Police forces and disaster services keep putting out tenders for a battery quadcopter that hovers over a flood, a crowd or a crash site and sends back a steady picture. I'd like us to bid with our own, at 150 a year. The boards score purchase price and repair cost. So the complete craft should cost us no more than 3,500 euros to build, and their workshops must be able to swap a broken propeller or arm with ordinary hex keys.

It has to hover for 33 minutes on 600 W, with 98 N of full lift in hand for gusts. Crews carry it in a van locker 700 mm square and 550 mm high and make it ready without tools. One person lifts it, so 6 kg at most. They land on verges and gravel: keep 70 mm free under the camera, and let it survive a level touchdown at 2 m/s. The battery is changed by hand, without tools. Their charging cabinets are built for six lithium-ion cells in series, 21.6 V nominal, with AS150U plugs. The camera is the 1080p zoom module that we already stock: 45 g, 24 mm square, 47 mm long, 12 V. It must look 130 degrees to either side, 20 up and 80 down, and keep the horizon level while the craft banks 30 degrees.

You know our position: a small drone builder with its own machine shop. The tooling money covers six small tools at most for the whole craft, and two fitters do all the assembly.

## Design

**What 33 minutes weighs**

0.55 h at 600 W is 330 Wh. I keep 15% in reserve, so the pack needs 388 Wh: 36 cells of 3.6 V and 3 Ah, six in series and six in parallel. At 46.5 g each they weigh 1.67 kg. My mass budget for the craft is 4.5 kg, but with an aluminium frame I expect about 5.0 kg, still to be weighed. I size for the heavier figure: 49 N in hover, or 12 N a rotor, and 24.5 N a rotor at full lift. The other load case is the touchdown, 10 J at 2 m/s.

**Large propellers in a small locker**

Hover power falls as propellers grow. Rigid propellers on rigid arms, even parked askew, would have to fit round the canopy within the locker's 700 mm, which leaves about 340 mm each at most. Against 409 mm that raises 600 W to about 720 W and cuts the flight to 27 minutes. Folding arms would put a joint where a landing bends the arm most. So the arms are fixed and the blades fold.

Motors stand 564 mm apart across and 553 mm along. The discs clear each other by 144 mm and the canopy by about 40 mm. With the blades swung inward, the craft measures 624 by 613 mm over the motors and stands 470 mm high.

**Blades that fold and still pull 700 N**

A 16 g blade with its centre of mass 82 mm from the axis pulls 0.016 × 0.082 × 733² = 700 N at 7,000 rpm. Each blade turns on a 6 mm steel bush, seated in a yoke below and a link above. The bush carries the pull in shear at 18 MPa, and the screw inside only clamps. PTFE washers guide the eye, and a wave spring holds a folded blade where it is put.

The motors drive directly. Near the end of charge the pack gives 18 V, at which a 380 rpm/V winding would reach only 6,840 rpm unloaded, and full lift needs 7,000. So they are wound for 480 rpm/V: 7,000 rpm takes 14.6 V, and 25 A through 0.1 ohm of winding, controller and leads takes 2.5 V more, 17.1 V in all. They give 0.02 N m an ampere: 0.4 N m for good at 20 A, and 0.55 N m at the 28 A limit. Hover takes 0.24 N m and full lift 0.49 N m, so full lift is for short bursts.

**Where a landing bends the arm**

Legs under the motors would be simple, but they load the arm 275 mm outboard of its outer sleeve. I set them 140 mm outboard and splay them 17 degrees for a stance of about 530 by 515 mm. If the feet grip, I estimate 66 N m at the arm's root, which is 470 N on that 140 mm lever.

The arm is a 15 by 18 mm tube with 1.2 mm walls. Through the sleeve's hole a plain tube has a section modulus of about 225 mm³, so it would see 290 MPa, and 6061 yields at 240. The extrusion therefore has four small flanges, which are milled off except round the outer sleeve. There they raise the modulus to about 420 mm³ and bring the stress down to 160 MPa.

Carbon tube and plate would save about 0.4 kg. The 6 kg limit doesn't need it and the price aim argues against it, but the parachute's weight in hover may yet force it.

Each arm is held by two sleeves, 63 mm apart, between two 1.5 mm centre plates. Up to 2.2 kN of shear passes at a sleeve. In an M3 screw that is 437 MPa, so each sleeve has a 6 mm spigot in a reamed hole of each plate, at 106 MPa.

If the feet skid, the 6 mm carbon leg rods spring, at an estimated 980 of 1,200 MPa. They are bonded into 7075 sockets.

**A battery that slides out behind**

On top of the hub, the battery would take the satellite receiver's place and the canopy would come off at every change. Slung underneath, it slides in from the rear on two skids, with 2 mm of play above and 0.5 mm at each side. Two finger rings stand clear behind the canopy. A printed nylon gate with foam pads holds the pack forward, and a sprung pin latches the gate. The AS150U plug is then made by hand.

Ten posts carry the tray. It and the lower plate are 7075, because I estimate up to 380 MPa beside their screws, beyond 6061. A 125 A fuse covers a peak draw of 115 A: 28 A for each motor and 3 A for the electronics. The protection board can tell the charger to stop but can't cut power in flight.

**Three axes round one ball**

A level horizon needs a roll axis besides pan and tilt. All three are bought hollow-shaft motors, rated 0.025 N m and 0.05 N m at peak, with the leads through their middles.
- **Tilt:** a 115 g ball 5 mm out of balance asks for 0.006 N m.
- **Roll:** the tilt motor, 26 g at 24 mm, also asks for 0.006 N m.
- **Pan:** this is the tight one. About 0.1 kg of arm, fork and roll motor sits some 40 mm behind the axis, so at a 30 degree lean it needs 0.1 × 9.81 × 0.04 × sin 30° = 0.020 N m.

The cradle's bore is reamed through both cheeks at once, so that motor and bearing line up. The whole gimbal rests on four silicone dampers.

**Five tools, and the rest cut, printed or bought**

The tools go where shape demands them: a forming tool for the ABS canopy, which must pass radio waves, two blade moulds for the two hands, a mould for the battery case, and the arm's extrusion die. Plates, panels and cell buses are laser-cut from sheet. Hub pieces, sockets, fork and cradle are milled from 6061 or 7075; bushes, sleeves and the tilt axle are turned. Gate, battery lid and ball halves are printed in nylon, which needs no tool. Motors, speed controllers, flight controller, radios and connectors are bought.

**Wires inside the arms**

Three phase wires run inside each arm, over the leg's screw, and come up beside the motor. The speed controllers lie between the centre plates, round a power board that also feeds the flight controller, the radio and the gimbal. The radios' three antennas hang below the tray and both centre plates.

**Bench groups for two fitters**

Arms with motor and leg, the top deck, gimbal, battery and propellers are each built on the bench. An arm drops onto its two spigots and is bolted from below; the deck then closes the hub with eight screws. A propeller comes off whole, because a key reaches its four hub screws through the link. One arm fits all four corners.

**Check against the brief**

- **33 minutes on 600 W:** missed with the parachute aboard. Without it the sum gives just 33 minutes, with 15% of the charge in reserve, which is to be tested. The parachute's weight takes the hover past 600 W and eats into that reserve, so as much weight must come off elsewhere.
- **98 N of lift:** a burst rating, to be tested. Full lift takes 17.1 V of the 18 V near the end of charge. The test must show that the cells still hold 18 V at about 100 A when only the reserve is left.
- **Locker:** met as drawn, 624 by 613 by 470 mm, and the blades swing out by hand. That leaves 80 mm of height for the parachute, which must not cover the satellite receiver.
- **6 kg:** to be weighed with the parachute and the charge switch, for which the estimate of 5.0 kg leaves 1 kg.
- **70 mm under the camera:** met, 84 mm with the lens at its lowest.
- **2 m/s touchdown:** to be tested. The battery may see 40 to 80 g, and hole edges and the ends of the middle cage pillars may yield a little. That stays open: the yielding has to be worked out for repeated landings, and plates and pillars made thicker if it is confirmed.
- **Battery change and charging:** the change is met, by hand, and so are six cells in series and AS150U. Safe charging is not: the pack can't cut the charge itself, and whether the cabinets obey the stop signal on the plug's pins is to be tested. Overcharged cells can burn, so the battery needs its own switch that blocks charging but never flight current; its heat at peak draw has to be worked out.
- **View:** met with the craft level, 150 degrees to each side, 30 up and 90 down.
- **Camera:** met, the ball holds the stocked module, 24 mm square and 47 mm long, and the gimbal driver gives it 12 V.
- **Level horizon at 30 degrees of bank:** met for a level view. Roll gives 35 degrees, but looking out over the low side takes all 30 degrees of upward tilt, with none to spare. Looking 20 up there would take 50, and 80 down over the high side 110. If the buyers want the full view in a bank, which is still to be asked, the tilt range must grow.
- **Hex-key repair:** met for propellers and arms. An arm needs canopy and deck off.
- **Tools:** met, five.
- **Two fitters:** not shown. The hours for one craft have to be worked out against 150 a year.
- **3,500 euros:** not costed, which must be done before we bid. Aluminium for carbon, flat-cut plates and printed nylon serve it; the parachute, the charge switch and any carbon count against it.

Other weak spots: the craft isn't sealed against rain, it can't fly on three motors, and the leg rods cross the picture about 50 and 135 degrees to each side of the nose. Rain or a dead motor can drop it on a crowd, so it needs a parachute with its own trigger and battery, which also stops the rotors. We must also ask the buyers about rain and the rods: flying in rain needs sealed electronics, and a clear picture needs legs that swing away. The parachute's size has to be worked out, and its weight shortens a flight that has no minute to spare.

The model that follows still lacks the charge switch, the parachute and the weight saving that offsets it. All three hold up its release. In a tender, promise 98 N only once the burst test has shown it, and 33 minutes only once the weight is off.

design.py (build123d, millimetres) builds the pieces and their assembly, and ends with product, the parts list, where each made piece names the folder of its shop programs. Its other words: bodies: what moves as one, the first standing still; joins: how the copies of a body hold; joints: a tree, each at 0 in the pose drawn; after: joints that move first; holds_by: the pair that keeps a setting, or hand, or load; stops: copies that meet at the end of a range; cables: drawn only; order: each copy with the way it comes from, and how far; show: about six seconds of the product at work; yearly: how many are made in a year; spec: the ratings, loads, sizes and flows of such a product; drives: what moves each axis; tools: tool points with their payload; balances: it walks, flies, swims or balances. Part 1 of 3:

FILE: design.py
"""Surveillance quadcopter with folding propellers, a caged battery and a three-axis ball camera.

The nose points to -y. Each pair of arms springs from a point beside the centre.
"""

import math
from functools import cache

from build123d import *


UP = (Align.CENTER, Align.CENTER, Align.MIN)
DOWN = (Align.CENTER, Align.CENTER, Align.MAX)
M4_CLEAR, M3_CLEAR, M2_CLEAR, WASHER, THICK_WASHER = 4.5, 3.4, 2.3, (7, 3.2, 0.5), (9, 3.2, 1)  # ISO 7089 and DIN 7349, for M3
SHEET, PANEL = 1.5, 1.0
SHELL = 1.6  # plastic walls


def mirrored(x, y):
    """A point and its images in both middle planes."""
    return [(x, y), (-x, y), (-x, -y), (x, -y)]


def both_sides(*points):
    """Points on the +x side and their images."""
    return [(side * x, y) for x, y in points for side in (1, -1)]


def square_on(circle):
    """Four holes on a pitch circle, set diagonally."""
    return mirrored(*[circle / 2 * math.sqrt(0.5)] * 2)


# Arms. Places along an arm count from the point that its pair springs from.
ARM_SPRING_X, ARM_ANGLE = 50, 50
ARM_W, ARM_H, ARM_WALL = 15, 18, 1.2
ARM_Z = 360
ARM_ROOT, ARM_TIP, MOTOR_AT, LEG_AT = 14, 383, 361, 226
INNER_BOLT_AT, OUTER_BOLT_AT = 23, 86
FLANGE, FLANGE_AT = (21, 2.4), (55, 72, 100, 112)  # width and thickness; where it starts, is full, narrows and ends, all under the canopy
TOP_GROMMET_AT, SIDE_GROMMET_AT = 319, 99
GROMMET_SLOT, GROMMET_LIP = (11, 7.4), 0.8
BUSH_BORE, BUSH_EDGE, KEY_HOLE = 3.2, 0.3, 7
SLEEVE_SEAT, SPIGOT_HOLE, SLEEVE_PLAY, SPIGOT_L, SPIGOT_EDGE = 8, 6, 0.05, 1.3, 0.2  # reamed holes, and how far a spigot enters its plate
SLEEVE_L = ARM_H - ARM_WALL
# Each corner: side in x, side in y, heading of the arm, hand of the propeller (1 turns anticlockwise)
CORNERS = [(-1, -1, 180 + ARM_ANGLE, 1), (1, -1, -ARM_ANGLE, -1), (1, 1, ARM_ANGLE, 1), (-1, 1, 180 - ARM_ANGLE, -1)]


def on_arm(along, across=0):
    """Plan place beside the arm in the +x +y corner; across counts toward the flank."""
    c, s = math.cos(math.radians(ARM_ANGLE)), math.sin(math.radians(ARM_ANGLE))
    return (ARM_SPRING_X + along * c + across * s, along * s - across * c)


# Legs. The frame is sized for a level touchdown at 2 m/s.
# Where the feet grip, the rods are struts and the frame springs: up to 66 N m and 160 of 240 MPa in an arm's root, 2.2 kN on a spigot, 380 of 500 MPa in tray and lower plate.
# Where they skid, the carbon rods spring: 980 of 1200 MPa in them, and 240 of 500 in the sockets.
LEG_D, LEG_SPLAY, LEG_START, LEG_L, LEG_EDGE = 6, 17, 17, 352, 0.5
SOCKET_TOP, SOCKET_L, SOCKET_TIP_D, SOCKET_TAPER = -4, 54, 8.5, 2.5
SOCKET_RIB_L, SOCKET_RIB_OUT, SOCKET_RIB_AT, SOCKET_STEP = 27, 1.3, 4.4, 0.1
SOCKET_KEY, SOCKET_KEY_H, SOCKET_KEY_EDGE, SOCKET_KEY_PLAY, SOCKET_THREAD, LEG_BORE = (11, 6), 2.2, 0.4, 0.1, (11.3, 12.6), 6.1
BLOCK_PLAY, BLOCK_FLOOR, BLOCK_WALL, BLOCK_EDGE, BLOCK_POCKET, ACCESS_HOLE = 0.5, 4, 1.5, 0.8, 1.2, 7.5
LEG_BLOCK, KEY_SLOT = (36, ARM_W - 2 * ARM_WALL - BLOCK_PLAY, ARM_H - 2 * ARM_WALL - BLOCK_PLAY), [size + SOCKET_KEY_PLAY for size in SOCKET_KEY]
GLUE_HOLE, GLUE_HOLES_AT = 1.5, (LEG_AT - 9, LEG_AT + 9)  # in both flanks, left full of black epoxy
FOOT_D, FOOT_L, FOOT_TIP_R, FOOT_BORE_L = 8.5, 19, 2.8, 12

# Centre plates and canopy. Outlines are corners (x, y, radius).
LOWER_Z, DECK_Z = ARM_Z - SHEET, ARM_Z + ARM_H + SHEET  # underside of the lower plate, top of the upper one
NOSE_Y, WAIST_X, LOBE_AT, LOBE_NOSE, LOBE_FLANK = 131.5, 97.5, 115.5, -18.5, 14
CREASE_R, CANOPY_DRAFT, DIMPLE_D = 3, 3, 7.5  # creases, skirt and screw seats as a vacuum-forming tool wants them
WAIST_AT = (WAIST_X - on_arm(0, LOBE_FLANK)[0]) / math.cos(math.radians(ARM_ANGLE))
HUB_QUARTER = [(*on_arm(WAIST_AT, LOBE_FLANK), 50), (*on_arm(LOBE_AT, LOBE_FLANK), 11), (*on_arm(LOBE_AT, LOBE_NOSE), CREASE_R)]
FLANK_PROFILE = [(145, 398, 0), (121, 390, 30), (106, 390.5, 20), (84, 414, 22), (69, 418.5, 26), (47, 435, 22), (42, 456, 22), (27, 471, 14)]
SPINE_PROFILE = [(145, 384, 0), (87, 434.5, 22), (60, 452, 40), (30, 469.5, 16), (-20, 469.5, 16), (-52, 448, 40), (-87, 434, 22), (-145, 384, 0)]
NOSE_BEVEL, NOSE_BEVEL_Z, NOTCH = (4, 8), 388, (ARM_W + 1, SHEET + ARM_H + 0.5)
CANOPY_WALL, CANOPY_TRIM, PLATE_INSET, GASKET_INSET, GASKET_W, GASKET_T = 1.5, 10, 3, 0.4, 7, 3
POST_AT, TAIL_NOTCH_H = 73, 11
POST_L, POST_D, SEAL_T = 14.5, 5.4, 0.8

# Motor, from the underside of its base
PAD_T, PAD_SADDLE, PAD_LOBE_D, PAD_HUB_D, PAD_BORE = 3, 2, 11, 24, 10
SADDLE_W, MOTOR_Z = ARM_W + 0.2, ARM_Z + ARM_H + PAD_T
MOTOR_D, MOTOR_H, BAND_Z, BAND_H = 60, 28, 6, 13
MOTOR_BOLT_CIRCLE, PROP_BOLT_CIRCLE, SHAFT_D = 25, 12, 4  # M3 on 25 and on 12, 4 mm pilot
STATOR_D, STATOR_Z, STATOR_H, TEETH, POLES, TOWER_D = 52, 8.5, 8, 24, 28, 14
MOTOR_BEARING_Z = (1.5, 16)
SPOKE_W, SPOKE_SLIT, SPOKE_SLIT_AT = 7, (12, 2.4), 21

# Folding propeller, from the top of the bell
PIVOT_R, EYE_D, EYE_T, PIVOT_HOLE, PIVOT_D = 15.5, 15, 6, 6.1, 5.97
YOKE_L, YOKE_W, YOKE_HUB_D, YOKE_T, YOKE_BOSS_D, YOKE_BOSS_H = 46, 15, 19, 5, 14, 7
# The eye turns between two washers. It can tilt less there than on the bush, so that the cheeks take the flap moment
BLADE_WASHER, CHEEK_PLAY, PIVOT_SEAT = (13, 6.2, 0.5), 0.15, (6, 1.2)
SPRING_D, SPRING_BORE, SPRING_ROOM, SPRING_PRESS = 9.5, 7, (10, 1.5), 0.2
PILOT_D, BLADE_Z = SHAFT_D + 0.02, YOKE_BOSS_H + BLADE_WASHER[2]
LINK_Z = BLADE_Z + EYE_T + BLADE_WASHER[2] + CHEEK_PLAY
PIVOT_L = LINK_Z - YOKE_BOSS_H + SPRING_ROOM[1] + 2 * PIVOT_SEAT[1]
LINK_L, LINK_W, LINK_T, LINK_RIB, LINK_H, LINK_WINDOW, LINK_SINK = 45, 14, 3, (39, 9), 6.8, (20, 4), (6, 0.8)
LINK_KEY_HOLE, FOLD_STOP_D, FOLD_STOP_L, FOLD_STOP_X = 3, 2.5, 12, 5.6
BLADE_LAND = 0.8  # blunt edges
# Sections: radius, leading edge y and z, trailing edge y and z, thickness; z from the underside of the eye
BLADE_ROWS = [(23.5, EYE_D / 2, EYE_T / 2, -EYE_D / 2, EYE_T / 2, EYE_T), (31, 7.8, 2.9, -13.5, -0.5, 4.4), (40, 8, 3.9, -21, -4, 4.2), (51, 8.5, 4.4, -26, -5.5, 4),
              (63, 8.5, 4.7, -28.5, -5.7, 3.8), (76, 8.5, 4.9, -28.5, -5, 3.5), (92, 8.5, 5, -25.5, -3.3, 3.2), (110, 8.5, 5, -21, -1.1, 2.9),
              (129, 8.5, 5, -16, 0.8, 2.5), (148, 8.5, 5, -12.5, 2.1, 2.1), (167, 8.5, 5, -10.5, 2.7, 1.8), (186, 8, 4.8, -9.5, 2.7, 1.5)]
BLADE_TIP = (204, -9, -0.1, -12, -0.5, 1)
FOLD = math.floor(180 - math.degrees(math.asin((EYE_D + FOLD_STOP_D) / 2 / (PIVOT_R - FOLD_STOP_X))))  # either way, until the shank meets its stop pin
HUB_ANGLE = {1: 90, -1: 84}  # how each hand of propeller stands to its arm

# Battery cage
TRAY_TOP = 264.5
CAGE_H = LOWER_Z - TRAY_TOP
CAGE_X, CAGE_FRONT, CAGE_REAR = 57, -111, 103  # inner faces
BRACKET_X, BRACKET_Y, BRACKET_W, BRACKET_T, BRACKET_REACH = 63, 91.5, 6, 6, 32
BRACKET_HEAD_H, BRACE_W, BRACE_START, BRACE_R = 5, 3.5, 36, 75
PILLAR_D, END_THREAD = 5, (8.5, 10.5)  # depth of an M3 thread and of its hole
PILLARS = mirrored(67, 37) + both_sides((32, -115.5))
TAB_L, TAB_H, TAB_EDGE, TAB_PLAY, SIDE_TAB_Y, FRONT_TAB_X = 14, 1.4, 1, 0.6, 42, 20
SIDE_WINDOW_Y, SIDE_WINDOW_W, FRONT_PANEL_END = (-58, 0, 58), 42, 38  # the front panel leaves one corner of the battery in view
HINGE, GATE_POST_D, GATE_POST_H, GATE_LUG_H, GATE_HALF_W, GATE_T = (-86, 99), 7.5, 30.2, 12, 75, 2
GATE_BEAM, GATE_GAP, GATE_NOTCH, GATE_OPEN = (136, 12), 1.5, (54, 66), 136  # it opens until it meets a leg
HINGE_PIN, TOP_HINGE_PIN, HINGE_BORE, GATE_STILE, KNUCKLE_H = (4, 30), (4, 10), 4.1, (8, 7), 9
LATCH, LATCH_HOLE, LATCH_BOSS_D, LATCH_L, LATCH_PIN_D, LATCH_STROKE, LATCH_INSERT = (85, 104.5), 4.3, 12, 20, 4, 4, (7, 6, 8)
KNUCKLE_TOP, LATCH_Z = CAGE_H - 2 * WASHER[2], WASHER[2] + LATCH_L
TRAY_HALF = [(0, -124, 30), (74, -113.5, 7), (74, 72, 25), (92, 96, 8), (88, 112, 6)]
HARNESS_X, COAX_Y = 66, 50
ANTENNA_D, ANTENNA_L, SMA_D = 9, 50, 6.35  # SMA bulkhead thread, 1/4-36
ANTENNAS = [(HARNESS_X, y) for y in (48, 74, -18)]  # two for the radio and one for the control receiver, hung below all plates
PRESS_PAD, PRESS_PAD_T, PRESS_PAD_X = (30, 12), 5, 36

# Battery, 6S6P in four columns of nine 18650 cells
PACK_W, PACK_L, PACK_H, PACK_R = 113, 211, 86.5, 4
CASE_H, CASE_DRAFT, COLUMN, COLUMN_R, BOSS_L = PACK_H - SHELL, 0.6, (15, 8.4), 3, 9.5
SKID_X, SKID_L, SKID_H, SKID_RAMP, SKID_PLAY = 46, 200, 3, 8, 2  # the skids carry it 1.35 over the screw heads in the tray, and near its pillars; the play is above the lid
PACK_Y, PACK_Z = CAGE_FRONT + PACK_L / 2, TRAY_TOP + SKID_H
LID_SKID_X, LID_SKID_H, LID_LIP, TONGUE_GAP = 36, CAGE_H - SKID_H - PACK_H - SKID_PLAY, (1.2, 2.2), 0.4
LID_RING, RING_AT, RING_NECK, RING_LAP, RING_EDGE = (30, 22, SHELL + LID_SKID_H), (30, PACK_L / 2 + 38), 20, 30, 1.2  # behind the canopy's tail, and inside the gate's swing
LID_RIBS, LID_PAD, LID_PAD_T, LID_PAD_GAP = mirrored(LID_SKID_X, 68), (5, 30), 3, 2  # the pads are squeezed by a third
CELL_D, CELL_L, CELL_PITCH, CELL_GRID = 18.4, 65, (24, 22.5), (4, 9)
CAP_D, CAP_H, BUS_T, BUS_LAP, BUS_TONGUE, BUS_SLIT, CELL_PAD_T = 9, 0.3, 0.3, 7, (5, 4), 1, 1.5
CELL_Z = SHELL + CELL_PAD_T + BUS_T
HOLDER, HOLDER_T, HOLDER_INSET = (97.6, 205.6), 4, 3
LID_SCREWS, DRAINS = both_sides(*[(PACK_W / 2 - 3.4, y) for y in (-78, 0, 78)]), mirrored(50.5, 39)
BUS_TAB, BUS_TAB_NECK, BUS_BEND_R = (16, 12), 1, 0.5
SHELF, SHELF_T, SHELF_Z = (HOLDER[0], 206.8), 1.6, CELL_Z + CELL_L + BUS_T
SHELF_TOP, TAP_HOLES, THERMISTOR = SHELF_Z + SHELF_T, both_sides((CELL_PITCH[0], -CELL_PITCH[1] / 2)), (2.2, -3 * CELL_PITCH[1])
TAB_X, TAB_Y = CELL_PITCH[0], 2 * CELL_PITCH[1] - BUS_LAP - BUS_TAB_NECK - BUS_BEND_R  # aft face of the terminal tabs
BMS, BMS_Y = (22, 60, 7), -32
FUSE_BLADE, FUSE_BODY, FUSE_PITCH, FUSE_Y = (41, 12, 0.8), (16, 12, 8), 30, -80  # MIDI fuse, ISO 8820-5
FUSE_KNURL, FUSE_HOLE, FUSE_INSERT_L, FUSE_FLANGE = 7, 6.4, 5, (9, 5, 1)  # the knurl melts 0.3 a side into its boss
FUSE_BOSS_D, FUSE_BOSS_H, LUG_T, LUG_BARREL_D, LUG_L = 2 * FUSE_KNURL, FUSE_INSERT_L + 1, 1, 6, 15
FUSE_SCREWS, FUSE_Z = both_sides((FUSE_PITCH / 2, FUSE_Y)), SHELF_TOP + FUSE_BOSS_H + FUSE_FLANGE[2]
AS150, AS150_L, AS150_PITCH, AS150_EARS, AS150_EARS_AT, XT30 = (26, 12), 20, 13, (34, 2.5), 8, (10.2, 5.2)  # AMASS AS150U and XT30 housings
OUTLET_Z = SHELF_TOP + AS150[1] / 2

# Electronics
BOARD, BOARD_R, BOARD_T, BOARD_HOLES, SPACER_H = (84, 76), 3, 1.6, mirrored(15.25, 15.25), 4  # M3 on the 30.5 mm square
BOARD_Z = ARM_Z + SPACER_H
BOARD_TOP = BOARD_Z + BOARD_T
OUTLET_X, OUTLET_Y, LEAD_SOCKET_X, RADIO_SOCKET_Y, GIMBAL_SOCKET_Y = 21, 41.5, 36.3, -6, 8
INLET_Y, INLET_PITCH, INLET_HOLE, OUTLET_PIN_Y, OUTLET_PITCH = 20, 14, 4.4, OUTLET_Y - 14.1, 5  # plated holes for 10 AWG, and AMASS XT30PW
MAIN_LEAD_D, DATA_LEAD_D, CLAMP, CLAMP_Y, CLAMP_SCREW_X, CLAMP_SQUEEZE = 4.6, 1.6, (30, 10, 5), 114, 10.5, 0.4
ESC, ESC_AT, TIE_X, TIE = (54, 25, 11), (59, 73), 46, (3.6, 1)
SIGNAL_HOLE, BUTTON_X = (37, 66), 82
DAMPER_GAP, DAMPER_NECK = 7.5, 6
FC, FC_PLATE, FC_DAMPERS = (44, 85, 12.5), (48, 108), mirrored(18, 47)
SUPPORT_L, MASTS, GPS_PLATE, GPS_D, GPS_H = 64, mirrored(30, 22), (70, 54), 46, 13
TAPE = (20, 20, 1)
RADIO, RADIO_Y, RADIO_SCREW = (50, 30, 12), 80, (20, 10)
RECEIVER, RECEIVER_Y = (40, 24, 10), -88
FC_PLATE_Z = DECK_Z + DAMPER_GAP
FC_Z, GPS_Z = FC_PLATE_Z + SHEET + TAPE[2], DECK_Z + SUPPORT_L + SHEET + TAPE[2]

# Gimbal. Its pieces count from the centre of the ball.
BALL_Y, BALL_Z, BALL_R, BALL_FLAT = -23, 125, 37, 28
BEZEL_D, BEZEL_FRONT, WINDOW_D, WINDOW_T = 36, 37, 28, 1.5
MOUNT_Z = TRAY_TOP - 2 * SHEET - SUPPORT_L
FLOAT_Z = MOUNT_Z + SHEET + DAMPER_GAP
MOUNT_HALF = [(0, -57, 20), (23, -52, 8), (39, -32, 8), (39, 32, 8), (31, 42, 6)]
MOTOR_VENTS, MOTOR_VENT_D = both_sides((14, -31)), 9
SUPPORTS, GIMBAL_DAMPERS, DRIVER_Y = both_sides((11, -46), (29, 33)), both_sides((27, -33), (27, 5)), 13
DRIVE_D, DRIVE_H, DRIVE_BORE, DRIVE_HOLES, DRIVE_THREAD_L = 28, 12, 5, square_on(12), 3.8  # M2 on a 12 mm circle
FORK_T, FORK_H, FORK_X, FORK_Y, FORK_CORNER = 6, 18, 36, 45, 18
PAN_W, PAN_T, PAN_END, PAN_INNER_R, PAN_FLARE_Z, PAN_FLARE = 14, 5, 8, 10, 17, 10
PAN_TOP, PAN_BACK = FLOAT_Z - DRIVE_H - BALL_Z, FORK_Y + DRIVE_H + PAN_T
GROOVE_DEPTH, PAN_GROOVE_W, FORK_GROOVE_W, GROOVE_END_R = 3, 4, 3, 10
HARNESS_HOLE, LEAD_HOLE, LEAD_HOLE_AT, SEAT_D, SEAT_DEPTH = 6, 4, 9.5, 4.5, 3
LINER_WALL, LINER_L = 0.3, 2  # nylon tube lines the holes that the leads pass
TILT_BEARING, TILT_SEAT, SHOULDER_D = (5, 11, 5), 10.985, 9.5  # bearing 685 in an N7 seat
# One reamed bore through the cradle holds the rotor's pilot and the axle. The stator floats 0.3 every way on its screws, which are tightened last
TILT_PILOT, TILT_AXLE_D, AXLE_HEAD, AXLE_NECK, STATOR_HOLE = (5.04, 3.8, 6), 4.99, (6.5, 1.5), (4.4, 2.5), 2.6
# Stops at 157 degrees of pan and 43 of roll keep a hand from winding up the leads when the power is off
PAN_STOP, PAN_STOP_L, ROLL_STOPS, ROLL_STOP_D, ROLL_STOP_L = (0, BALL_Y - 26), 5, both_sides((16, 5)), 2.5, 20
CRADLE_X, CRADLE_BACK, CRADLE_TIP, CRADLE_H, CRADLE_EARS, CRADLE_SCREW_Z = FORK_X - FORK_T - DRIVE_H, 16, -8, 18, (10, 43), 18
CRADLE_WEB, MOTOR_CHEEK, AXLE_CHEEK, CRADLE_R, CRADLE_KEY_HOLE = 2, 3, 6, 5, 3
CRADLE_ROOM, CAMERA_BACK = CRADLE_X - MOTOR_CHEEK, CRADLE_BACK - CRADLE_WEB
SET_SCREW_X, SET_SCREW_L = -CRADLE_ROOM - AXLE_CHEEK / 2, 6
CAMERA, CAMERA_SCREWS, BALL_SCREWS = (24, 26, 24), mirrored(7, 6), mirrored(11, 25)
TILT_FLOAT, CAP_T, COVER_D, COVER_T = 0.5, 3.5, 22, 2  # the bearing floats along its axle
TILT_AXLE_L = FORK_X - CRADLE_ROOM + TILT_FLOAT


def rounded(corners, inset=0.0):
    """The face inside anticlockwise corners (x, y, radius), set in from them by inset."""
    points, radii = [], []
    for before, corner, after in zip(corners[-1:] + corners, corners, corners[1:] + corners[:1]):
        here = Vector(corner[:2])
        a, b = (here - Vector(before[:2])).normalized(), (Vector(after[:2]) - here).normalized()
        points.append(here + Vector(-a.Y - b.Y, a.X + b.X) * (inset / (1 + a.dot(b))))
        radii.append(corner[2] and max(corner[2] - math.copysign(inset, a.cross(b).Z), 0))
    with BuildSketch() as outline:
        Polygon(*points, align=None)
        for point, radius in zip(points, radii):
            if radius:
                fillet(outline.vertices().sort_by_distance(point)[0], radius)
    return outline.sketch


def symmetric(half):
    """Corners of the +x side, from -y to +y, and their images."""
    return half + [(-x, y, r) for x, y, r in reversed(half) if x]


def hub_outline(inset):
    """Plan of the canopy: pointed nose and tail, a lobe over each arm, hollow flanks."""
    front = [(x, -y, r) for x, y, r in reversed(HUB_QUARTER)]
    return rounded(symmetric([(0, -NOSE_Y, CREASE_R), *front, *HUB_QUARTER, (0, NOSE_Y, CREASE_R)]), inset)


# ---------------------------------------------------------------- airframe

MOTOR_BOLTS = [(MOTOR_BOLT_CIRCLE / 2 * x, MOTOR_BOLT_CIRCLE / 2 * y) for x, y in ((1, 0), (-1, 0), (0, 1), (0, -1))]
INNER_BOLTS, OUTER_BOLTS = mirrored(*on_arm(INNER_BOLT_AT)), mirrored(*on_arm(OUTER_BOLT_AT))
POSTS, CLAMP_SCREWS = mirrored(*on_arm(POST_AT)), both_sides((CLAMP_SCREW_X, CLAMP_Y))
CAGE_FEET = PILLARS + mirrored(BRACKET_X, BRACKET_Y)
CAGE_HEADS = CAGE_FEET + mirrored(BRACKET_X + BRACKET_REACH, BRACKET_Y)
RADIO_SCREWS = [(x, RADIO_Y + y) for x, y in mirrored(*RADIO_SCREW)]


def arm_section():
    """The extrusion, about the middle of its bore."""
    wide, thick = FLANGE
    with BuildSketch() as section:
        Rectangle(ARM_W, ARM_H)
        with Locations((0, (ARM_H - thick) / 2), (0, (thick - ARM_H) / 2)):
            Rectangle(wide, thick)
        Rectangle(ARM_W - 2 * ARM_WALL, ARM_H - 2 * ARM_WALL, mode=Mode.SUBTRACT)
    return section.sketch


def make_arm():
    """Extruded with a flange at each corner. The flanges are left on round the outer sleeve, where a landing bends the arm most."""
    start, full, narrows, end = FLANGE_AT
    half = [(ARM_ROOT, ARM_W / 2), (start, ARM_W / 2), (full, FLANGE[0] / 2), (narrows, FLANGE[0] / 2), (end, ARM_W / 2), (ARM_TIP, ARM_W / 2)]
    with BuildPart() as arm:
        with BuildSketch(Plane.YZ.offset(ARM_ROOT)):
            with Locations((0, ARM_H / 2)):
                add(arm_section())
        extrude(amount=ARM_TIP - ARM_ROOT)
        with BuildSketch():
            Polygon(*[(x, -y) for x, y in half], *half[::-1], align=None)
        extrude(amount=ARM_H, mode=Mode.INTERSECT)
        bolts = [(INNER_BOLT_AT, 0), (OUTER_BOLT_AT, 0)]
        motor_bolts = [(MOTOR_AT + x, y) for x, y in MOTOR_BOLTS[:2]]
        with BuildSketch(Plane.XY.offset(ARM_H)):
            with Locations(*bolts):
                Circle(SLEEVE_SEAT / 2)
            with Locations((LEG_AT, 0)):
                Circle(ACCESS_HOLE / 2)
            with Locations(*motor_bolts):
                Circle(M3_CLEAR / 2)
            with Locations((TOP_GROMMET_AT, 0)):
                SlotOverall(*GROMMET_SLOT)
        extrude(amount=-ARM_WALL, mode=Mode.SUBTRACT)
        with BuildSketch():
            with Locations(*bolts):
                Circle(SPIGOT_HOLE / 2)
            with Locations(*motor_bolts):
                Circle(KEY_HOLE / 2)
            with Locations((LEG_AT, 0)):
                SlotOverall(*KEY_SLOT)
        extrude(amount=ARM_WALL, mode=Mode.SUBTRACT)
        # A lead slot in each side, so that one arm serves all four corners
        with BuildSketch(Plane.XZ):
            with Locations((SIDE_GROMMET_AT, ARM_H / 2)):
                SlotOverall(*GROMMET_SLOT)
            with Locations(*[(along, ARM_H / 2) for along in GLUE_HOLES_AT]):
                Circle(GLUE_HOLE / 2)
        extrude(amount=ARM_W, both=True, mode=Mode.SUBTRACT)
    return arm.part


def bush(outside, bore, length):
    with BuildPart() as tube:
        Cylinder(outside / 2, length, align=UP)
        chamfer(tube.edges().filter_by(GeomType.CIRCLE), BUSH_EDGE)
        Cylinder(bore / 2, length, align=UP, mode=Mode.SUBTRACT)
    return tube.part


def make_crush_sleeve():
    """Set in the arm with retaining compound. A spigot at each end fits a reamed hole in its centre plate and takes the shear; the screws only hold the plates on."""
    low, high = -ARM_WALL - SPIGOT_L, SLEEVE_L + SPIGOT_L
    with BuildPart() as sleeve:
        with Locations((0, 0, low)):
            Cylinder((SPIGOT_HOLE - SLEEVE_PLAY) / 2, high - low, align=UP)
        chamfer(sleeve.edges().filter_by(GeomType.CIRCLE), SPIGOT_EDGE)
        Cylinder((SLEEVE_SEAT - SLEEVE_PLAY) / 2, SLEEVE_L, align=UP)
        with Locations(Plane.XY.offset(high), -Plane.XY.offset(low)):
            Cylinder(1.5, END_THREAD[0], align=DOWN, mode=Mode.SUBTRACT)
            Cylinder(1.25, END_THREAD[1], align=DOWN, mode=Mode.SUBTRACT)
    return sleeve.part


def standoff(length):
    """A round bar, tapped M3 at both ends."""
    with BuildPart() as bar:
        Cylinder(PILLAR_D / 2, length, align=UP)
        chamfer(bar.edges().filter_by(GeomType.CIRCLE), BUSH_EDGE)
        with Locations(Plane.XY.offset(length), -Plane.XY):
            Cylinder(1.5, END_THREAD[0], align=DOWN, mode=Mode.SUBTRACT)
            Cylinder(1.25, END_THREAD[1], align=DOWN, mode=Mode.SUBTRACT)
    return bar.part


def make_cage_pillar():
    return standoff(CAGE_H)


def make_support():
    return standoff(SUPPORT_L)


def socket_section(z, ribbed):
    """Round, or drawn out to a rib on the outboard side."""
    radius = SOCKET_TIP_D / 2 + (SOCKET_L - z) * math.tan(math.radians(SOCKET_TAPER)) + (SOCKET_STEP if ribbed else 0)
    nose = radius + SOCKET_RIB_OUT - SOCKET_RIB_AT
    sine = (radius - nose) / SOCKET_RIB_AT
    cosine = math.sqrt(1 - sine ** 2)
    with BuildSketch(Plane.XY.offset(z)) as section:
        if ribbed:
            with BuildLine():
                body = ThreePointArc((-radius * sine, -radius * cosine), (radius, 0), (-radius * sine, radius * cosine))
                rib = ThreePointArc((-SOCKET_RIB_AT - nose * sine, nose * cosine), (-SOCKET_RIB_AT - nose, 0), (-SOCKET_RIB_AT - nose * sine, -nose * cosine))
                Line(body @ 1, rib @ 0)
                Line(rib @ 1, body @ 0)
            make_face()
        else:
            Circle(radius)
    return section.sketch


def make_leg_socket():
    """Its z runs down the leg. An M4 screw draws its shoulder flat against the arm; its key clocks it, and places the block inside."""
    seat = Plane.XY.rotated((0, LEG_SPLAY - 180, 0))
    with BuildPart() as socket:
        extrude(socket_section(SOCKET_TOP, True), amount=SOCKET_RIB_L - SOCKET_TOP, taper=SOCKET_TAPER)
        extrude(socket_section(SOCKET_RIB_L, False), amount=SOCKET_L - SOCKET_RIB_L, taper=SOCKET_TAPER)
        split(bisect_by=seat, keep=Keep.BOTTOM)
        with BuildSketch(seat):
            SlotOverall(*SOCKET_KEY)
        extrude(amount=SOCKET_KEY_H)
        chamfer(socket.faces().filter_by(seat).sort_by(Axis(seat.origin, seat.z_dir))[-1].edges(), SOCKET_KEY_EDGE)
        with Locations(seat.offset(SOCKET_KEY_H)):
            Cylinder(2, SOCKET_THREAD[0], align=DOWN, mode=Mode.SUBTRACT)
            Cylinder(1.65, SOCKET_THREAD[1], align=DOWN, mode=Mode.SUBTRACT)
        with Locations((0, 0, LEG_START)):
            Cylinder(LEG_BORE / 2, SOCKET_L, align=UP, mode=Mode.SUBTRACT)
    return socket.part


def leg_block_outline():
    with BuildSketch() as outline:
        Rectangle(*LEG_BLOCK[:2])
        chamfer(outline.vertices(), BLOCK_EDGE)
    return outline.sketch


def make_leg_block():
    """It slides in dry; the socket's key places it and the screw draws it down. Epoxy is then injected at both flanks until it shows at the access hole.

    The bond takes the leg's moment into the arm's walls, at 3 MPa. The phase wires pass the channel with their bullet plugs on.
    """
    long, wide, high = LEG_BLOCK
    with BuildPart() as block:
        extrude(leg_block_outline(), amount=high)
        chamfer(block.edges().filter_by(Plane.XY), BLOCK_EDGE)
        with Locations((0, 0, BLOCK_FLOOR)):
            Box(long, wide - 2 * BLOCK_WALL, high, align=UP, mode=Mode.SUBTRACT)
        with BuildSketch():
            SlotOverall(*KEY_SLOT)
        extrude(amount=BLOCK_POCKET, mode=Mode.SUBTRACT)
        Cylinder(M4_CLEAR / 2, BLOCK_FLOOR, align=UP, mode=Mode.SUBTRACT)
    return block.part


def make_access_plug():
    with BuildPart() as plug:
        Cylinder(ACCESS_HOLE / 2 + 0.75, 0.6, align=UP)
        Cylinder(ACCESS_HOLE / 2, ARM_WALL, align=DOWN)
        with Locations((0, 0, -ARM_WALL)):
            Cone(ACCESS_HOLE / 2 - 0.3, ACCESS_HOLE / 2 + 0.3, 1, align=DOWN)
        Cylinder(ACCESS_HOLE / 2 - 0.8, 2 * ARM_WALL, align=DOWN, mode=Mode.SUBTRACT)
    return plug.part


def make_leg():
    with BuildPart() as leg:
        Cylinder(LEG_D / 2, LEG_L, align=UP)
        chamfer(leg.edges().filter_by(GeomType.CIRCLE), LEG_EDGE)
    return leg.part


def make_foot():
    with BuildPart() as foot:
        with BuildSketch(Plane.XZ):
            add(rounded([(0, 0, 0), (FOOT_D / 2, 0, 0.8), (FOOT_D / 2, FOOT_BORE_L, 8), (FOOT_TIP_R - 0.6, FOOT_L, 2), (0, FOOT_L, 0)]))
        revolve(axis=Axis.Z)
        Cylinder(LEG_D / 2 - 0.1, FOOT_BORE_L, align=UP, mode=Mode.SUBTRACT)
    return foot.part


def grommet_for(wall, blind=False):
    length, width = GROMMET_SLOT
    with BuildPart() as grommet:
        with BuildSketch():
            SlotOverall(length, width)
        extrude(amount=-wall)
        with BuildSketch(Plane.XY, Plane.XY.offset(-wall - GROMMET_LIP)):
            SlotOverall(length + 1.2, width + 1.2)
        extrude(amount=GROMMET_LIP)
        with BuildSketch(Plane.XY.offset(0 if blind else GROMMET_LIP)):
            SlotOverall(length - 1.4, width - 1.4)
        extrude(amount=-wall - 2 * GROMMET_LIP, mode=Mode.SUBTRACT)
    return grommet.part


def cage_slots():
    """Slots for the tabs of the cage's panels, and one for the gimbal's leads."""
    with BuildSketch() as slots:
        with Locations(*mirrored(CAGE_X + PANEL / 2, SIDE_TAB_Y)):
            Rectangle(PANEL + TAB_PLAY, TAB_L + TAB_PLAY)
        with Locations(*both_sides((FRONT_TAB_X, CAGE_FRONT - PANEL / 2))):
            Rectangle(TAB_L + TAB_PLAY, PANEL + TAB_PLAY)
        with Locations((HARNESS_X, 0)):
            SlotOverall(*GROMMET_SLOT, rotation=90)
    return slots.sketch


def make_lower_plate():
    with BuildPart() as plate:
        with BuildSketch():
            add(hub_outline(PLATE_INSET))
            add(cage_slots(), mode=Mode.SUBTRACT)
            with Locations(*INNER_BOLTS, *OUTER_BOLTS):
                Circle(SPIGOT_HOLE / 2, mode=Mode.SUBTRACT)
            with Locations(*CAGE_HEADS, *BOARD_HOLES, *CLAMP_SCREWS, HINGE):
                Circle(M3_CLEAR / 2, mode=Mode.SUBTRACT)
            with Locations((HARNESS_X, COAX_Y)):
                SlotOverall(*GROMMET_SLOT, rotation=90, mode=Mode.SUBTRACT)
            with Locations((BUTTON_X, 0)):
                Circle(3.6, mode=Mode.SUBTRACT)
            for side in (1, -1):  # slots for the cable ties
                with Locations(*mirrored(TIE_X, ESC_AT[1] + side * (ESC[1] + TIE[1]) / 2)):
                    Rectangle(TIE[0] + 1, TIE[1] + 0.8, mode=Mode.SUBTRACT)
            with Locations((0, -84)):
                RectangleRounded(34, 40, 6, mode=Mode.SUBTRACT)
            with Locations((0, 39), (0, -39)):  # cooling air for the board, and room under the outlets' pins
                RectangleRounded(54, 32, 5, mode=Mode.SUBTRACT)
            with Locations((36, 0), (-36, 0)):
                RectangleRounded(24, 30, 5, mode=Mode.SUBTRACT)
        extrude(amount=SHEET)
    return plate.part


def make_top_plate():
    with BuildPart() as plate:
        with BuildSketch():
            add(hub_outline(PLATE_INSET))
            with Locations(*INNER_BOLTS, *OUTER_BOLTS):
                Circle(SPIGOT_HOLE / 2, mode=Mode.SUBTRACT)
            with Locations(*MASTS, *RADIO_SCREWS):
                Circle(M3_CLEAR / 2, mode=Mode.SUBTRACT)
            with Locations(*POSTS):
                Circle(POST_D / 2, mode=Mode.SUBTRACT)
            with Locations(*FC_DAMPERS):
                Circle(DAMPER_NECK / 2, mode=Mode.SUBTRACT)
            with Locations(*mirrored(*SIGNAL_HOLE), (HARNESS_X, COAX_Y)):
                SlotOverall(*GROMMET_SLOT, rotation=90, mode=Mode.SUBTRACT)
            with Locations(*both_sides((LEAD_SOCKET_X + 2, 0))):
                RectangleRounded(20, 28, 4, mode=Mode.SUBTRACT)
            with Locations(*both_sides((HARNESS_X + 7.5, 0))):
                RectangleRounded(24, 16, 4, mode=Mode.SUBTRACT)
            with Locations(*mirrored(67, 81)):  # air over the speed controllers, and a way to their plugs
                RectangleRounded(44, 28, 8, mode=Mode.SUBTRACT)
            with Locations((0, 108), (0, -108)):
                SlotOverall(56, 14, mode=Mode.SUBTRACT)
            RectangleRounded(40, 70, 6, mode=Mode.SUBTRACT)
        extrude(amount=SHEET)
    return plate.part


@cache
def canopy_core():
    """What the plan, the flank's profile and the spine's profile have in common, one crease radius under the skin."""
    floor = LOWER_Z - CANOPY_TRIM
    with BuildPart() as core:
        with BuildSketch(Plane.XY.offset(floor)):
            add(hub_outline(CREASE_R))
        extrude(amount=FLANK_PROFILE[-1][1] - floor)
        draft(core.faces().sort_by(Axis.Z)[1:-1], Plane.XY.offset(DECK_Z), CANOPY_DRAFT)
        for plane, crown in ((Plane.XZ, symmetric(FLANK_PROFILE)), (Plane.YZ, SPINE_PROFILE)):
            with BuildSketch(plane):
                add(rounded([(crown[0][0], floor - 10, 0), *crown, (crown[-1][0], floor - 10, 0)], CREASE_R))
            extrude(amount=2 * NOSE_Y, both=True, mode=Mode.INTERSECT)
        # Bevel along the brow of nose and tail
        (low_y, low_z, _), (high_y, high_z, _) = SPINE_PROFILE[:2]
        lobe_x, lobe_y, _ = HUB_QUARTER[-1]
        brow = Vector(lobe_x, lobe_y - NOSE_Y, (lobe_y - NOSE_Y) * (high_z - low_z) / (high_y - low_y))
        normal = Vector(0, -NOSE_BEVEL[0], NOSE_BEVEL[1]).cross(brow).normalized()
        for sx, sy, _, _ in CORNERS:
            out = Vector(sx * normal.X, sy * normal.Y, normal.Z)
            split(bisect_by=Plane(Vector(0, sy * NOSE_Y, NOSE_BEVEL_Z) - out * CREASE_R, z_dir=out), keep=Keep.BOTTOM)
    return core.part


def canopy_form(inset):
    """The skin, or with the wall as inset the forming tool; a dimple seats each screw."""
    seat_z = DECK_Z + POST_L + CANOPY_WALL - inset
    with BuildPart() as dimple:
        with BuildSketch(Plane.XZ):
            floor = DIMPLE_D / 2 + 0.7 * inset
            add(rounded([(0, 0, 0), (floor, 0, 1 + inset), (floor + 8, 20, 0), (0, 20, 0)]))
        revolve(axis=Axis.Z)
    with BuildPart() as form:
        add(canopy_core())
        offset(amount=CREASE_R - inset, kind=Kind.ARC)
        with Locations(*[(x, y, seat_z) for x, y in POSTS]):
            add(dimple.part, mode=Mode.SUBTRACT)
        if inset < CANOPY_WALL:
            fillet(form.edges(Select.NEW), CANOPY_WALL)
    return form.part


def make_canopy():
    with BuildPart() as canopy:
        add(canopy_form(0))
        add(canopy_form(CANOPY_WALL), mode=Mode.SUBTRACT)
        split(bisect_by=Plane.XY.offset(LOWER_Z))
        with Locations(*[(x, y, DECK_Z + POST_L) for x, y in POSTS]):
            Cylinder(M3_CLEAR / 2, 3 * CANOPY_WALL, mode=Mode.SUBTRACT)
        for sx, _, heading, _ in CORNERS:  # a notch for each arm
            with Locations(Location((sx * ARM_SPRING_X, 0, LOWER_Z), (0, 0, heading)) * Pos(LOBE_AT, 0, 0)):
                Box(12, *NOTCH, align=UP, mode=Mode.SUBTRACT)
        with Locations((0, NOSE_Y, LOWER_Z)):
            Box(NOTCH[0], 12, TAIL_NOTCH_H, align=UP, mode=Mode.SUBTRACT)
    return canopy.part


def make_canopy_gasket():
    """It overhangs the top plate and keeps the canopy's skirt from drumming. It seals nothing: the hub is open below for cooling."""
    with BuildPart() as gasket:
        with BuildSketch():
            add(hub_outline(GASKET_INSET))
            add(hub_outline(GASKET_INSET + GASKET_W), mode=Mode.SUBTRACT)
        extrude(amount=GASKET_T)
    return gasket.part


# ---------------------------------------------------------------- motors and propellers

def motor_foot(lobe_d, hub_d):
    """A hub with four lobes on the motor's bolt circle."""
    with BuildSketch() as foot:
        for angle in (0, 90):
            SlotOverall(MOTOR_BOLT_CIRCLE + lobe_d, lobe_d, rotation=angle)
        fillet(foot.vertices().group_by(SortBy.DISTANCE)[0], (hub_d - lobe_d) / 2)
    return foot.sketch


def make_motor_pad():
    with BuildPart() as pad:
        with BuildSketch(Plane.XY.offset(-PAD_SADDLE)):
            add(motor_foot(PAD_LOBE_D, PAD_HUB_D))
            Circle(PAD_BORE / 2, mode=Mode.SUBTRACT)
            with Locations(*MOTOR_BOLTS):
                Circle(M3_CLEAR / 2, mode=Mode.SUBTRACT)
        extrude(amount=PAD_SADDLE + PAD_T)
        Box(MOTOR_D, SADDLE_W, PAD_SADDLE, align=DOWN, mode=Mode.SUBTRACT)  # straddles the arm
    return pad.part


def make_motor_base():
    with BuildPart() as base:
        extrude(motor_foot(9, 20), amount=5)
        Cylinder(TOWER_D / 2, MOTOR_BEARING_Z[1] + 4, align=UP)
        Cylinder(TOWER_D / 2 + 1.5, STATOR_Z, align=UP)
        Cylinder(3.8, MOTOR_H, align=UP, mode=Mode.SUBTRACT)
        Cylinder(4.5, MOTOR_BEARING_Z[0] + 4, align=UP, mode=Mode.SUBTRACT)
        with Locations((0, 0, MOTOR_BEARING_Z[1])):
            Cylinder(4.5, 4, align=UP, mode=Mode.SUBTRACT)
        with Locations(*MOTOR_BOLTS):
            Cylinder(1.5, 5, align=UP, mode=Mode.SUBTRACT)
    return base.part


def make_motor_stator():
    with BuildPart() as stator:
        with BuildSketch(Plane.XY.offset(STATOR_Z)):
            Circle(16.5)
            with PolarLocations(20.5, TEETH):
                Rectangle(9, 1.8)
            with PolarLocations(STATOR_D / 2 - 0.7, TEETH):
                Rectangle(1.2, 5)
            with PolarLocations(11.5, 6):
                Circle(2.8, mode=Mode.SUBTRACT)
            Circle(TOWER_D / 2, mode=Mode.SUBTRACT)
        extrude(amount=STATOR_H)
    return stator.part


def make_motor_winding():
    with BuildPart() as winding:
        with Locations((0, 0, STATOR_Z + STATOR_H / 2)), PolarLocations(20.8, TEETH):
            Box(7.2, 4.2, STATOR_H + 3)
            Box(7.2, 1.8, STATOR_H, mode=Mode.SUBTRACT)
        with BuildSketch(Plane.XY.offset(STATOR_Z - 1)):  # the links between the coils
            Circle(22)
            Circle(18.5, mode=Mode.SUBTRACT)
        extrude(amount=-1.5)
    return winding.part


def make_motor_band():
    with BuildPart() as band:
        with BuildSketch(Plane.XY.offset(BAND_Z)):
            Circle(MOTOR_D / 2)
            Circle(MOTOR_D / 2 - 1.5, mode=Mode.SUBTRACT)
        extrude(amount=BAND_H)
        with Locations((0, 0, STATOR_Z)), PolarLocations(STATOR_D / 2 + 1.5, POLES):
            Box(2.2, 4.6, STATOR_H, align=UP)
    return band.part


def make_motor_bell():
    rim, rim_z, seat_z = MOTOR_D / 2, BAND_Z + BAND_H, MOTOR_BEARING_Z[1] + 4
    with BuildPart() as bell:
        with BuildSketch(Plane.XZ):
            Polygon((2, seat_z), (2.8, seat_z), (2.8, seat_z + 1.5), (9, seat_z + 1.5), (9, MOTOR_H - 2.5), (13, MOTOR_H - 2.5), (rim - 3, rim_z), (rim - 3, rim_z - 1.5),
                    (rim - 1.5, rim_z - 1.5), (rim - 1.5, rim_z), (rim, rim_z), (rim - 0.6, rim_z + 1.2), (13, MOTOR_H), (2, MOTOR_H), align=None)
        revolve(axis=Axis.Z)
        with BuildSketch(Plane.XY.offset(rim_z)) as windows:
            Circle(rim - 3.4)
            Circle(14, mode=Mode.SUBTRACT)
            for angle in (45, -45):
                Rectangle(MOTOR_D, SPOKE_W, rotation=angle, mode=Mode.SUBTRACT)
            fillet(windows.vertices(), 1.5)
            with PolarLocations(SPOKE_SLIT_AT, 4, 45):  # a slit along each spoke
                SlotOverall(*SPOKE_SLIT)
        extrude(amount=MOTOR_H, mode=Mode.SUBTRACT)
        with Locations(*[(x, y, MOTOR_H) for x, y in square_on(PROP_BOLT_CIRCLE)]):
            Cylinder(1.5, 6.5, align=DOWN, mode=Mode.SUBTRACT)
    return bell.part


def make_motor_shaft():
    with BuildPart() as shaft:
        with Locations((0, 0, 0.2)):
            Cylinder(SHAFT_D / 2, MOTOR_H + 3.8, align=UP)
        chamfer(shaft.edges().filter_by(GeomType.CIRCLE), 0.3)
        with Locations((0, 0, MOTOR_BEARING_Z[0])):  # retaining clip
            Cylinder(2.8, 0.6, align=DOWN)
    return shaft.part


def make_hub_yoke():
    with BuildPart() as yoke:
        with BuildSketch() as plan:
            SlotOverall(YOKE_L, YOKE_W)
            Circle(YOKE_HUB_D / 2)
            fillet(plan.vertices().filter_by(lambda v: abs(v.X) < YOKE_HUB_D / 2 and abs(abs(v.Y) - YOKE_W / 2) < 0.01), 8)
        extrude(amount=YOKE_T)
        with Locations(*both_sides((PIVOT_R, 0))):
            Cylinder(YOKE_BOSS_D / 2, YOKE_BOSS_H, align=UP)
            Cylinder(1.5, YOKE_BOSS_H, align=UP, mode=Mode.SUBTRACT)
            with Locations((0, 0, YOKE_BOSS_H)):
                Cylinder(PIVOT_SEAT[0] / 2, PIVOT_SEAT[1], align=DOWN, mode=Mode.SUBTRACT)
        with Locations(*both_sides((FOLD_STOP_X, 0))):
            Cylinder(FOLD_STOP_D / 2, YOKE_T, align=UP, mode=Mode.SUBTRACT)
        with Locations(*square_on(PROP_BOLT_CIRCLE)):
            Cylinder(BUSH_BORE / 2, YOKE_T, align=UP, mode=Mode.SUBTRACT)
        Cylinder(PILOT_D / 2, YOKE_T, align=UP, mode=Mode.SUBTRACT)
    return yoke.part


def make_hub_link():
    """A key reaches the hub screws through it, so the propeller comes off whole with these screws captive."""
    with BuildPart() as link:
        with BuildSketch():
            SlotOverall(LINK_L, LINK_W)
        extrude(amount=LINK_T)
        with BuildSketch():
            SlotOverall(*LINK_RIB)
        extrude(amount=LINK_H)
        with BuildSketch():
            SlotOverall(*LINK_WINDOW)
            with Locations(*both_sides((PIVOT_R, 0))):
                Circle(BUSH_BORE / 2)
            with Locations(*square_on(PROP_BOLT_CIRCLE)):
                Circle(LINK_KEY_HOLE / 2)
        extrude(amount=LINK_H, mode=Mode.SUBTRACT)
        with Locations(*both_sides((PIVOT_R, 0))):
            Cylinder(SPRING_ROOM[0] / 2, SPRING_ROOM[1], align=UP, mode=Mode.SUBTRACT)
            Cylinder(PIVOT_SEAT[0] / 2, SPRING_ROOM[1] + PIVOT_SEAT[1], align=UP, mode=Mode.SUBTRACT)
            with Locations((0, 0, LINK_H)):
                Cylinder(LINK_SINK[0] / 2, LINK_SINK[1], align=DOWN, mode=Mode.SUBTRACT)
    return link.part


def make_pivot_bush():
    """Seated in yoke and link, which take the blade's pull of 700 N from it in shear; the screw only holds them together."""
    return bush(PIVOT_D, BUSH_BORE, PIVOT_L)


def make_friction_spring():
    """25 to 35 N over the scatter of the stack: 22 N mm of friction or more, against 11 from the blade's weight. Its waves are left out"""
    with BuildPart() as spring:
        with BuildSketch():
            Circle(SPRING_D / 2)
            Circle(SPRING_BORE / 2, mode=Mode.SUBTRACT)
        extrude(amount=-SPRING_ROOM[1] - CHEEK_PLAY - SPRING_PRESS)
    return spring.part


def blade_section(radius, lead_y, lead_z, trail_y, trail_z, thickness):
    """A cambered section with a narrow land at each edge; at the root it is the eye's rectangle."""
    land = EYE_T if radius == BLADE_ROWS[0][0] else BLADE_LAND
    swell = thickness - land

    def point(share, rise):
        return (lead_y + (trail_y - lead_y) * share, lead_z + (trail_z - lead_z) * share + rise)

    shape = [(0, 0), (0.1, 0.62), (0.33, 1), (0.66, 0.72), (1, 0)]
    back = [point(share, land / 2 + 0.95 * swell * fullness) for share, fullness in shape]
    face = [point(share, -land / 2 - 0.05 * swell * fullness) for share, fullness in shape]
    with BuildSketch(Plane.YZ.offset(radius - PIVOT_R)) as section:
        with BuildLine():
            Spline(back)
            Line(back[-1], face[-1])
            Spline(face[::-1])
            Line(face[0], back[0])
        make_face()
    return section.sketch


@cache
def make_blade_ccw():
    sections = [blade_section(*row) for row in BLADE_ROWS]
    with BuildPart() as blade:
        with BuildSketch():
            Circle(EYE_D / 2)
            Rectangle(BLADE_ROWS[0][0] - PIVOT_R, EYE_D, align=(Align.MIN, Align.CENTER))
            Circle(PIVOT_HOLE / 2, mode=Mode.SUBTRACT)
        extrude(amount=EYE_T)
        loft(sections)
        loft([sections[-1], blade_section(*BLADE_TIP)], ruled=True)
    return blade.part


def make_blade_cw():
    """Two of the four propellers turn the other way, so that their torques cancel."""
    with BuildPart() as blade:
        add(make_blade_ccw())
        mirror(about=Plane.XZ, mode=Mode.REPLACE)
    return blade.part


# ---------------------------------------------------------------- battery cage

def bracket_outline():
    """An upright with a head that reaches outboard, and a curved brace between them."""
    half = BRACKET_W / 2
    with BuildSketch() as outline:
        Rectangle(BRACKET_W, CAGE_H, align=(Align.CENTER, Align.MIN))
        with BuildSketch(mode=Mode.PRIVATE) as brace:
            with Locations((half - BRACE_W + BRACE_R - 1, BRACE_START - 4)):
                Circle(BRACE_R)
                Circle(BRACE_R - BRACE_W, mode=Mode.SUBTRACT)
            with Locations((0, BRACE_START - 4)):
                Rectangle(BRACKET_REACH + 5, CAGE_H - BRACE_START + 4, align=Align.MIN, mode=Mode.INTERSECT)
        add(brace.sketch)
        with Locations((0, CAGE_H)):
            Rectangle(BRACKET_REACH + 5, BRACKET_HEAD_H, align=(Align.MIN, Align.MAX))
        fillet(outline.face().inner_wires()[0].vertices(), 1)
    return outline.sketch


def make_cage_bracket():
    with BuildPart() as bracket:
        extrude(bracket_outline(), amount=BRACKET_T / 2, both=True)
        with Locations(Plane.XZ, Plane((0, CAGE_H, 0), z_dir=(0, 1, 0)), Plane((BRACKET_REACH, CAGE_H, 0), z_dir=(0, 1, 0))):
            Cylinder(1.5, END_THREAD[0], align=DOWN, mode=Mode.SUBTRACT)
            Cylinder(1.25, END_THREAD[1], align=DOWN, mode=Mode.SUBTRACT)
    return bracket.part


def panel_tabs(along):
    """Two tabs at the top of a panel and two at its foot, with a lead-in."""
    with BuildSketch() as tabs:
        with Locations(*both_sides((along, CAGE_H / 2))):
            Rectangle(TAB_L, CAGE_H + 2 * TAB_H)
        chamfer(tabs.vertices(), TAB_EDGE)
    return tabs.sketch

def make_side_panel():
    """Drawn flat: x runs along the craft, y upward."""
    with BuildPart() as panel:
        with BuildSketch():
            with Locations((CAGE_FRONT, 0)):
                Rectangle(CAGE_REAR - CAGE_FRONT - TAB_PLAY, CAGE_H - TAB_PLAY, align=Align.MIN)
            add(panel_tabs(SIDE_TAB_Y))
            for along in SIDE_WINDOW_Y:
                with Locations((along, 57)):
                    RectangleRounded(SIDE_WINDOW_W, 50, 6, mode=Mode.SUBTRACT)
                with Locations((along, 17)):
                    RectangleRounded(SIDE_WINDOW_W, 12, 4, mode=Mode.SUBTRACT)
        extrude(amount=PANEL)
    return panel.part


def make_front_panel():
    with BuildPart() as panel:
        with BuildSketch():
            with Locations((-CAGE_X - PANEL, 0)):
                Rectangle(CAGE_X + PANEL + FRONT_PANEL_END, CAGE_H - TAB_PLAY, align=Align.MIN)
            add(panel_tabs(FRONT_TAB_X))
        extrude(amount=PANEL)
    return panel.part


def make_tray():
    with BuildPart() as tray:
        with BuildSketch():
            add(rounded(symmetric(TRAY_HALF)))
            add(cage_slots(), mode=Mode.SUBTRACT)
            with Locations(*CAGE_FEET, *SUPPORTS, HINGE):
                Circle(M3_CLEAR / 2, mode=Mode.SUBTRACT)
            with Locations(LATCH):
                Circle(LATCH_HOLE / 2, mode=Mode.SUBTRACT)
            with Locations(*ANTENNAS):
                Circle(SMA_D / 2 + 0.1, mode=Mode.SUBTRACT)
            with Locations((0, -78), (0, -6), (0, 70)):  # lightening windows
                RectangleRounded(62, 48, 8, mode=Mode.SUBTRACT)
        extrude(amount=SHEET)
    return tray.part


def make_gate():
    """It hangs on two pins in line, one in the tray and one in the lower plate: 21 N on its open end is 50 N at each.

    A sprung pin at the far end drops into the tray, and a hollow beam bears the pads.
    """
    (hinge_x, hinge_y), (latch_x, latch_y), (stile_w, stile_t) = HINGE, LATCH, GATE_STILE
    beam_x, back, high = GATE_BEAM[0] / 2, CAGE_REAR + GATE_BEAM[1], CAGE_H - 2.5
    half = [(beam_x, GATE_GAP, 0), (beam_x, GATE_POST_H, 0), (GATE_HALF_W, GATE_POST_H, 3), (GATE_HALF_W, high, 4), (GATE_NOTCH[0], high, 4), (*GATE_NOTCH, 6)]
    with BuildPart() as gate:
        with BuildSketch(Plane.XZ.offset(-CAGE_REAR)):
            add(rounded(symmetric(half)))
        extrude(amount=-GATE_T)
        with BuildSketch(Plane.YZ):
            with Locations(((CAGE_REAR + back) / 2, (GATE_GAP + GATE_POST_H) / 2)):
                Rectangle(GATE_BEAM[1], GATE_POST_H - GATE_GAP)
                Rectangle(GATE_BEAM[1] - 2 * GATE_T, GATE_POST_H - GATE_GAP - 2 * GATE_T, mode=Mode.SUBTRACT)
        extrude(amount=beam_x, both=True)
        with Locations((-GATE_HALF_W, CAGE_REAR, GATE_POST_H)):  # stile between the knuckles
            Box(stile_w, stile_t, KNUCKLE_TOP - GATE_POST_H, align=Align.MIN)
        for top, lug_h, knuckle_h, root in ((GATE_POST_H, GATE_LUG_H, GATE_POST_H - WASHER[2], [(-beam_x, CAGE_REAR), (-beam_x, back), (-GATE_HALF_W, CAGE_REAR + stile_t)]),
                                            (KNUCKLE_TOP, KNUCKLE_H, KNUCKLE_H, [(stile_w - GATE_HALF_W, CAGE_REAR), (-GATE_HALF_W, CAGE_REAR + stile_t)])):
            with BuildSketch(Plane.XY.offset(top)):
                Polygon((hinge_x + 1, hinge_y - 3), *root, (hinge_x - 2, hinge_y + 3), align=None)
            extrude(amount=-lug_h)
            with Locations((*HINGE, top)):
                Cylinder(GATE_POST_D / 2, knuckle_h, align=DOWN)
        with BuildSketch(Plane.XY.offset(LATCH_Z)):
            Polygon((beam_x, CAGE_REAR), (latch_x, CAGE_REAR), (latch_x, latch_y + 3), (beam_x, back), align=None)
        extrude(amount=-GATE_LUG_H)
        with Locations((*LATCH, LATCH_Z)):
            Cylinder(LATCH_BOSS_D / 2, LATCH_L, align=DOWN)
        chamfer(gate.edges().group_by(Axis.Z)[0].sort_by(Axis.X)[-1], 1.5)  # rides up onto the tray
        with Locations(HINGE):
            Cylinder(HINGE_BORE / 2, KNUCKLE_TOP, align=UP, mode=Mode.SUBTRACT)
        with Locations((*LATCH, LATCH_Z)):
            Cylinder(LATCH_INSERT[1] / 2 + 0.2, LATCH_L, align=DOWN, mode=Mode.SUBTRACT)
            Cylinder(LATCH_INSERT[0] / 2, LATCH_INSERT[2], align=DOWN, mode=Mode.SUBTRACT)
    return gate.part


def shoulder_screw(pin_d, pin_l):
    with BuildPart() as part:
        with Locations((0, 0, pin_l)):
            add(screw(pin_d, pin_l, 7, 3, 0.4, 2))
        Cylinder(pin_d / 2, pin_l, align=UP)
        Cylinder(1.5, 7, align=DOWN)
    return part.part


def make_latch_body():
    with BuildPart() as body:
        with BuildSketch():
            RegularPolygon(4, 6, major_radius=False)
        extrude(amount=4)
        Cylinder(LATCH_INSERT[1] / 2, LATCH_L, align=DOWN)
        Cylinder(1.3, LATCH_L, mode=Mode.SUBTRACT)
        with Locations((0, 0, LATCH_STROKE - LATCH_L / 2)):
            Cylinder(LATCH_PIN_D / 2 + 0.04, LATCH_L, align=DOWN, mode=Mode.SUBTRACT)
    return body.part


def make_latch_pin():
    with BuildPart() as pin:
        with Locations((0, 0, -LATCH_L / 2)):
            Cylinder(LATCH_PIN_D / 2, LATCH_L / 2 + LATCH_STROKE, align=DOWN)
            chamfer(pin.edges().sort_by(Axis.Z)[0], 0.6)
            Cylinder(1.25, LATCH_L, align=UP)
        with BuildSketch(Plane.XZ):  # knob
            add(rounded([(0, 4, 0), (3.5, 4, 0), (3.5, 9, 2), (6.5, 12, 1), (6.5, 15, 1), (0, 15, 0)]))
        revolve(axis=Axis.Z)
    return pin.part


def make_lead_clamp():
    """Two of them grip the battery lead, so that a pull on its plug doesn't reach the board."""
    long, wide, high = CLAMP
    with BuildPart() as clamp:
        with BuildSketch():
            RectangleRounded(long, wide, 3)
            with Locations(*both_sides((CLAMP_SCREW_X, 0))):
                Circle(M3_CLEAR / 2, mode=Mode.SUBTRACT)
        extrude(amount=-high)
        with BuildSketch(Plane.XZ):
            SlotOverall(2 * MAIN_LEAD_D + DATA_LEAD_D, MAIN_LEAD_D - CLAMP_SQUEEZE)
        extrude(amount=wide, both=True, mode=Mode.SUBTRACT)
    return clamp.part


def foam(size, thickness):
    with BuildPart() as pad:
        with BuildSketch():
            RectangleRounded(*size, 2)
        extrude(amount=thickness)
    return pad.part


def make_press_pad():
    return foam(PRESS_PAD, PRESS_PAD_T)


# ---------------------------------------------------------------- battery

def skids(x, z, high, wide):
    """Two runners with a ramp at each end."""
    half = SKID_L / 2
    with BuildPart() as runners:
        with BuildSketch(Plane.YZ.offset(x), Plane.YZ.offset(-x)):
            Polygon((-half, z), (SKID_RAMP - half, z + high), (half - SKID_RAMP, z + high), (half, z), align=None)
        extrude(amount=wide / 2, both=True)
    return runners.part


COLUMNS = [(math.copysign(PACK_W / 2, x), y) for x, y in LID_SCREWS]


def case_outside():
    """A tapered box on skids, with a flute under each screw boss, which keeps the wall even."""
    with BuildPart() as box:
        with BuildSketch(Plane.XY.offset(CASE_H)):
            RectangleRounded(PACK_W, PACK_L, PACK_R)
        extrude(amount=-CASE_H, taper=CASE_DRAFT)
        fillet(box.faces().sort_by(Axis.Z)[0].edges(), SHELL + 0.8)
        with BuildSketch():
            with Locations(*COLUMNS):
                RectangleRounded(COLUMN[0] - 2 * SHELL, COLUMN[1] - 2 * SHELL, COLUMN_R - SHELL)
        extrude(amount=CASE_H - BOSS_L - SHELL, taper=CASE_DRAFT, mode=Mode.SUBTRACT)
        add(skids(SKID_X, 0, -SKID_H, SHELL))
    return box.part


def make_battery_case():
    with BuildPart() as case:
        add(case_outside())
        with BuildPart(mode=Mode.SUBTRACT) as room:
            with BuildSketch(Plane.XY.offset(CASE_H)):
                RectangleRounded(PACK_W - 2 * SHELL, PACK_L - 2 * SHELL, PACK_R - SHELL)
            extrude(amount=SHELL - CASE_H, taper=CASE_DRAFT)
            fillet(room.faces().sort_by(Axis.Z)[0].edges(), 0.8)
            with BuildSketch():  # columns that take the lid's screws and guide the cell block
                with Locations(*COLUMNS):
                    RectangleRounded(*COLUMN, COLUMN_R)
            extrude(amount=CASE_H, taper=CASE_DRAFT, mode=Mode.SUBTRACT)
        with Locations(*[(x, y, CASE_H) for x, y in LID_SCREWS]):
            Cylinder(1.15, BOSS_L, align=DOWN, mode=Mode.SUBTRACT)
        with Locations(*DRAINS):  # they let water and a venting cell's gas out
            Cylinder(1.5, SHELL, align=UP, mode=Mode.SUBTRACT)
        with Locations((0, PACK_L / 2, SHELF_TOP - 0.2)):  # notch for the outlet
            Box(AS150[0] + 0.4, 10, PACK_H, align=UP, mode=Mode.SUBTRACT)
    return case.part


def finger_ring():
    """A ring on a flat neck that reaches toward -y, with its edges rounded for the finger."""
    outside, bore, thick = LID_RING
    with BuildPart() as grip:
        with BuildSketch() as plan:
            Circle(outside / 2)
            Rectangle(RING_NECK, RING_AT[1] - PACK_L / 2 + RING_LAP, align=(Align.CENTER, Align.MAX))
            fillet(plan.vertices().group_by(Axis.Y)[1], RING_NECK / 2)
            Circle(bore / 2, mode=Mode.SUBTRACT)
        extrude(amount=thick)
        fillet(grip.edges().filter_by(Plane.XY), RING_EDGE)
    return grip.part
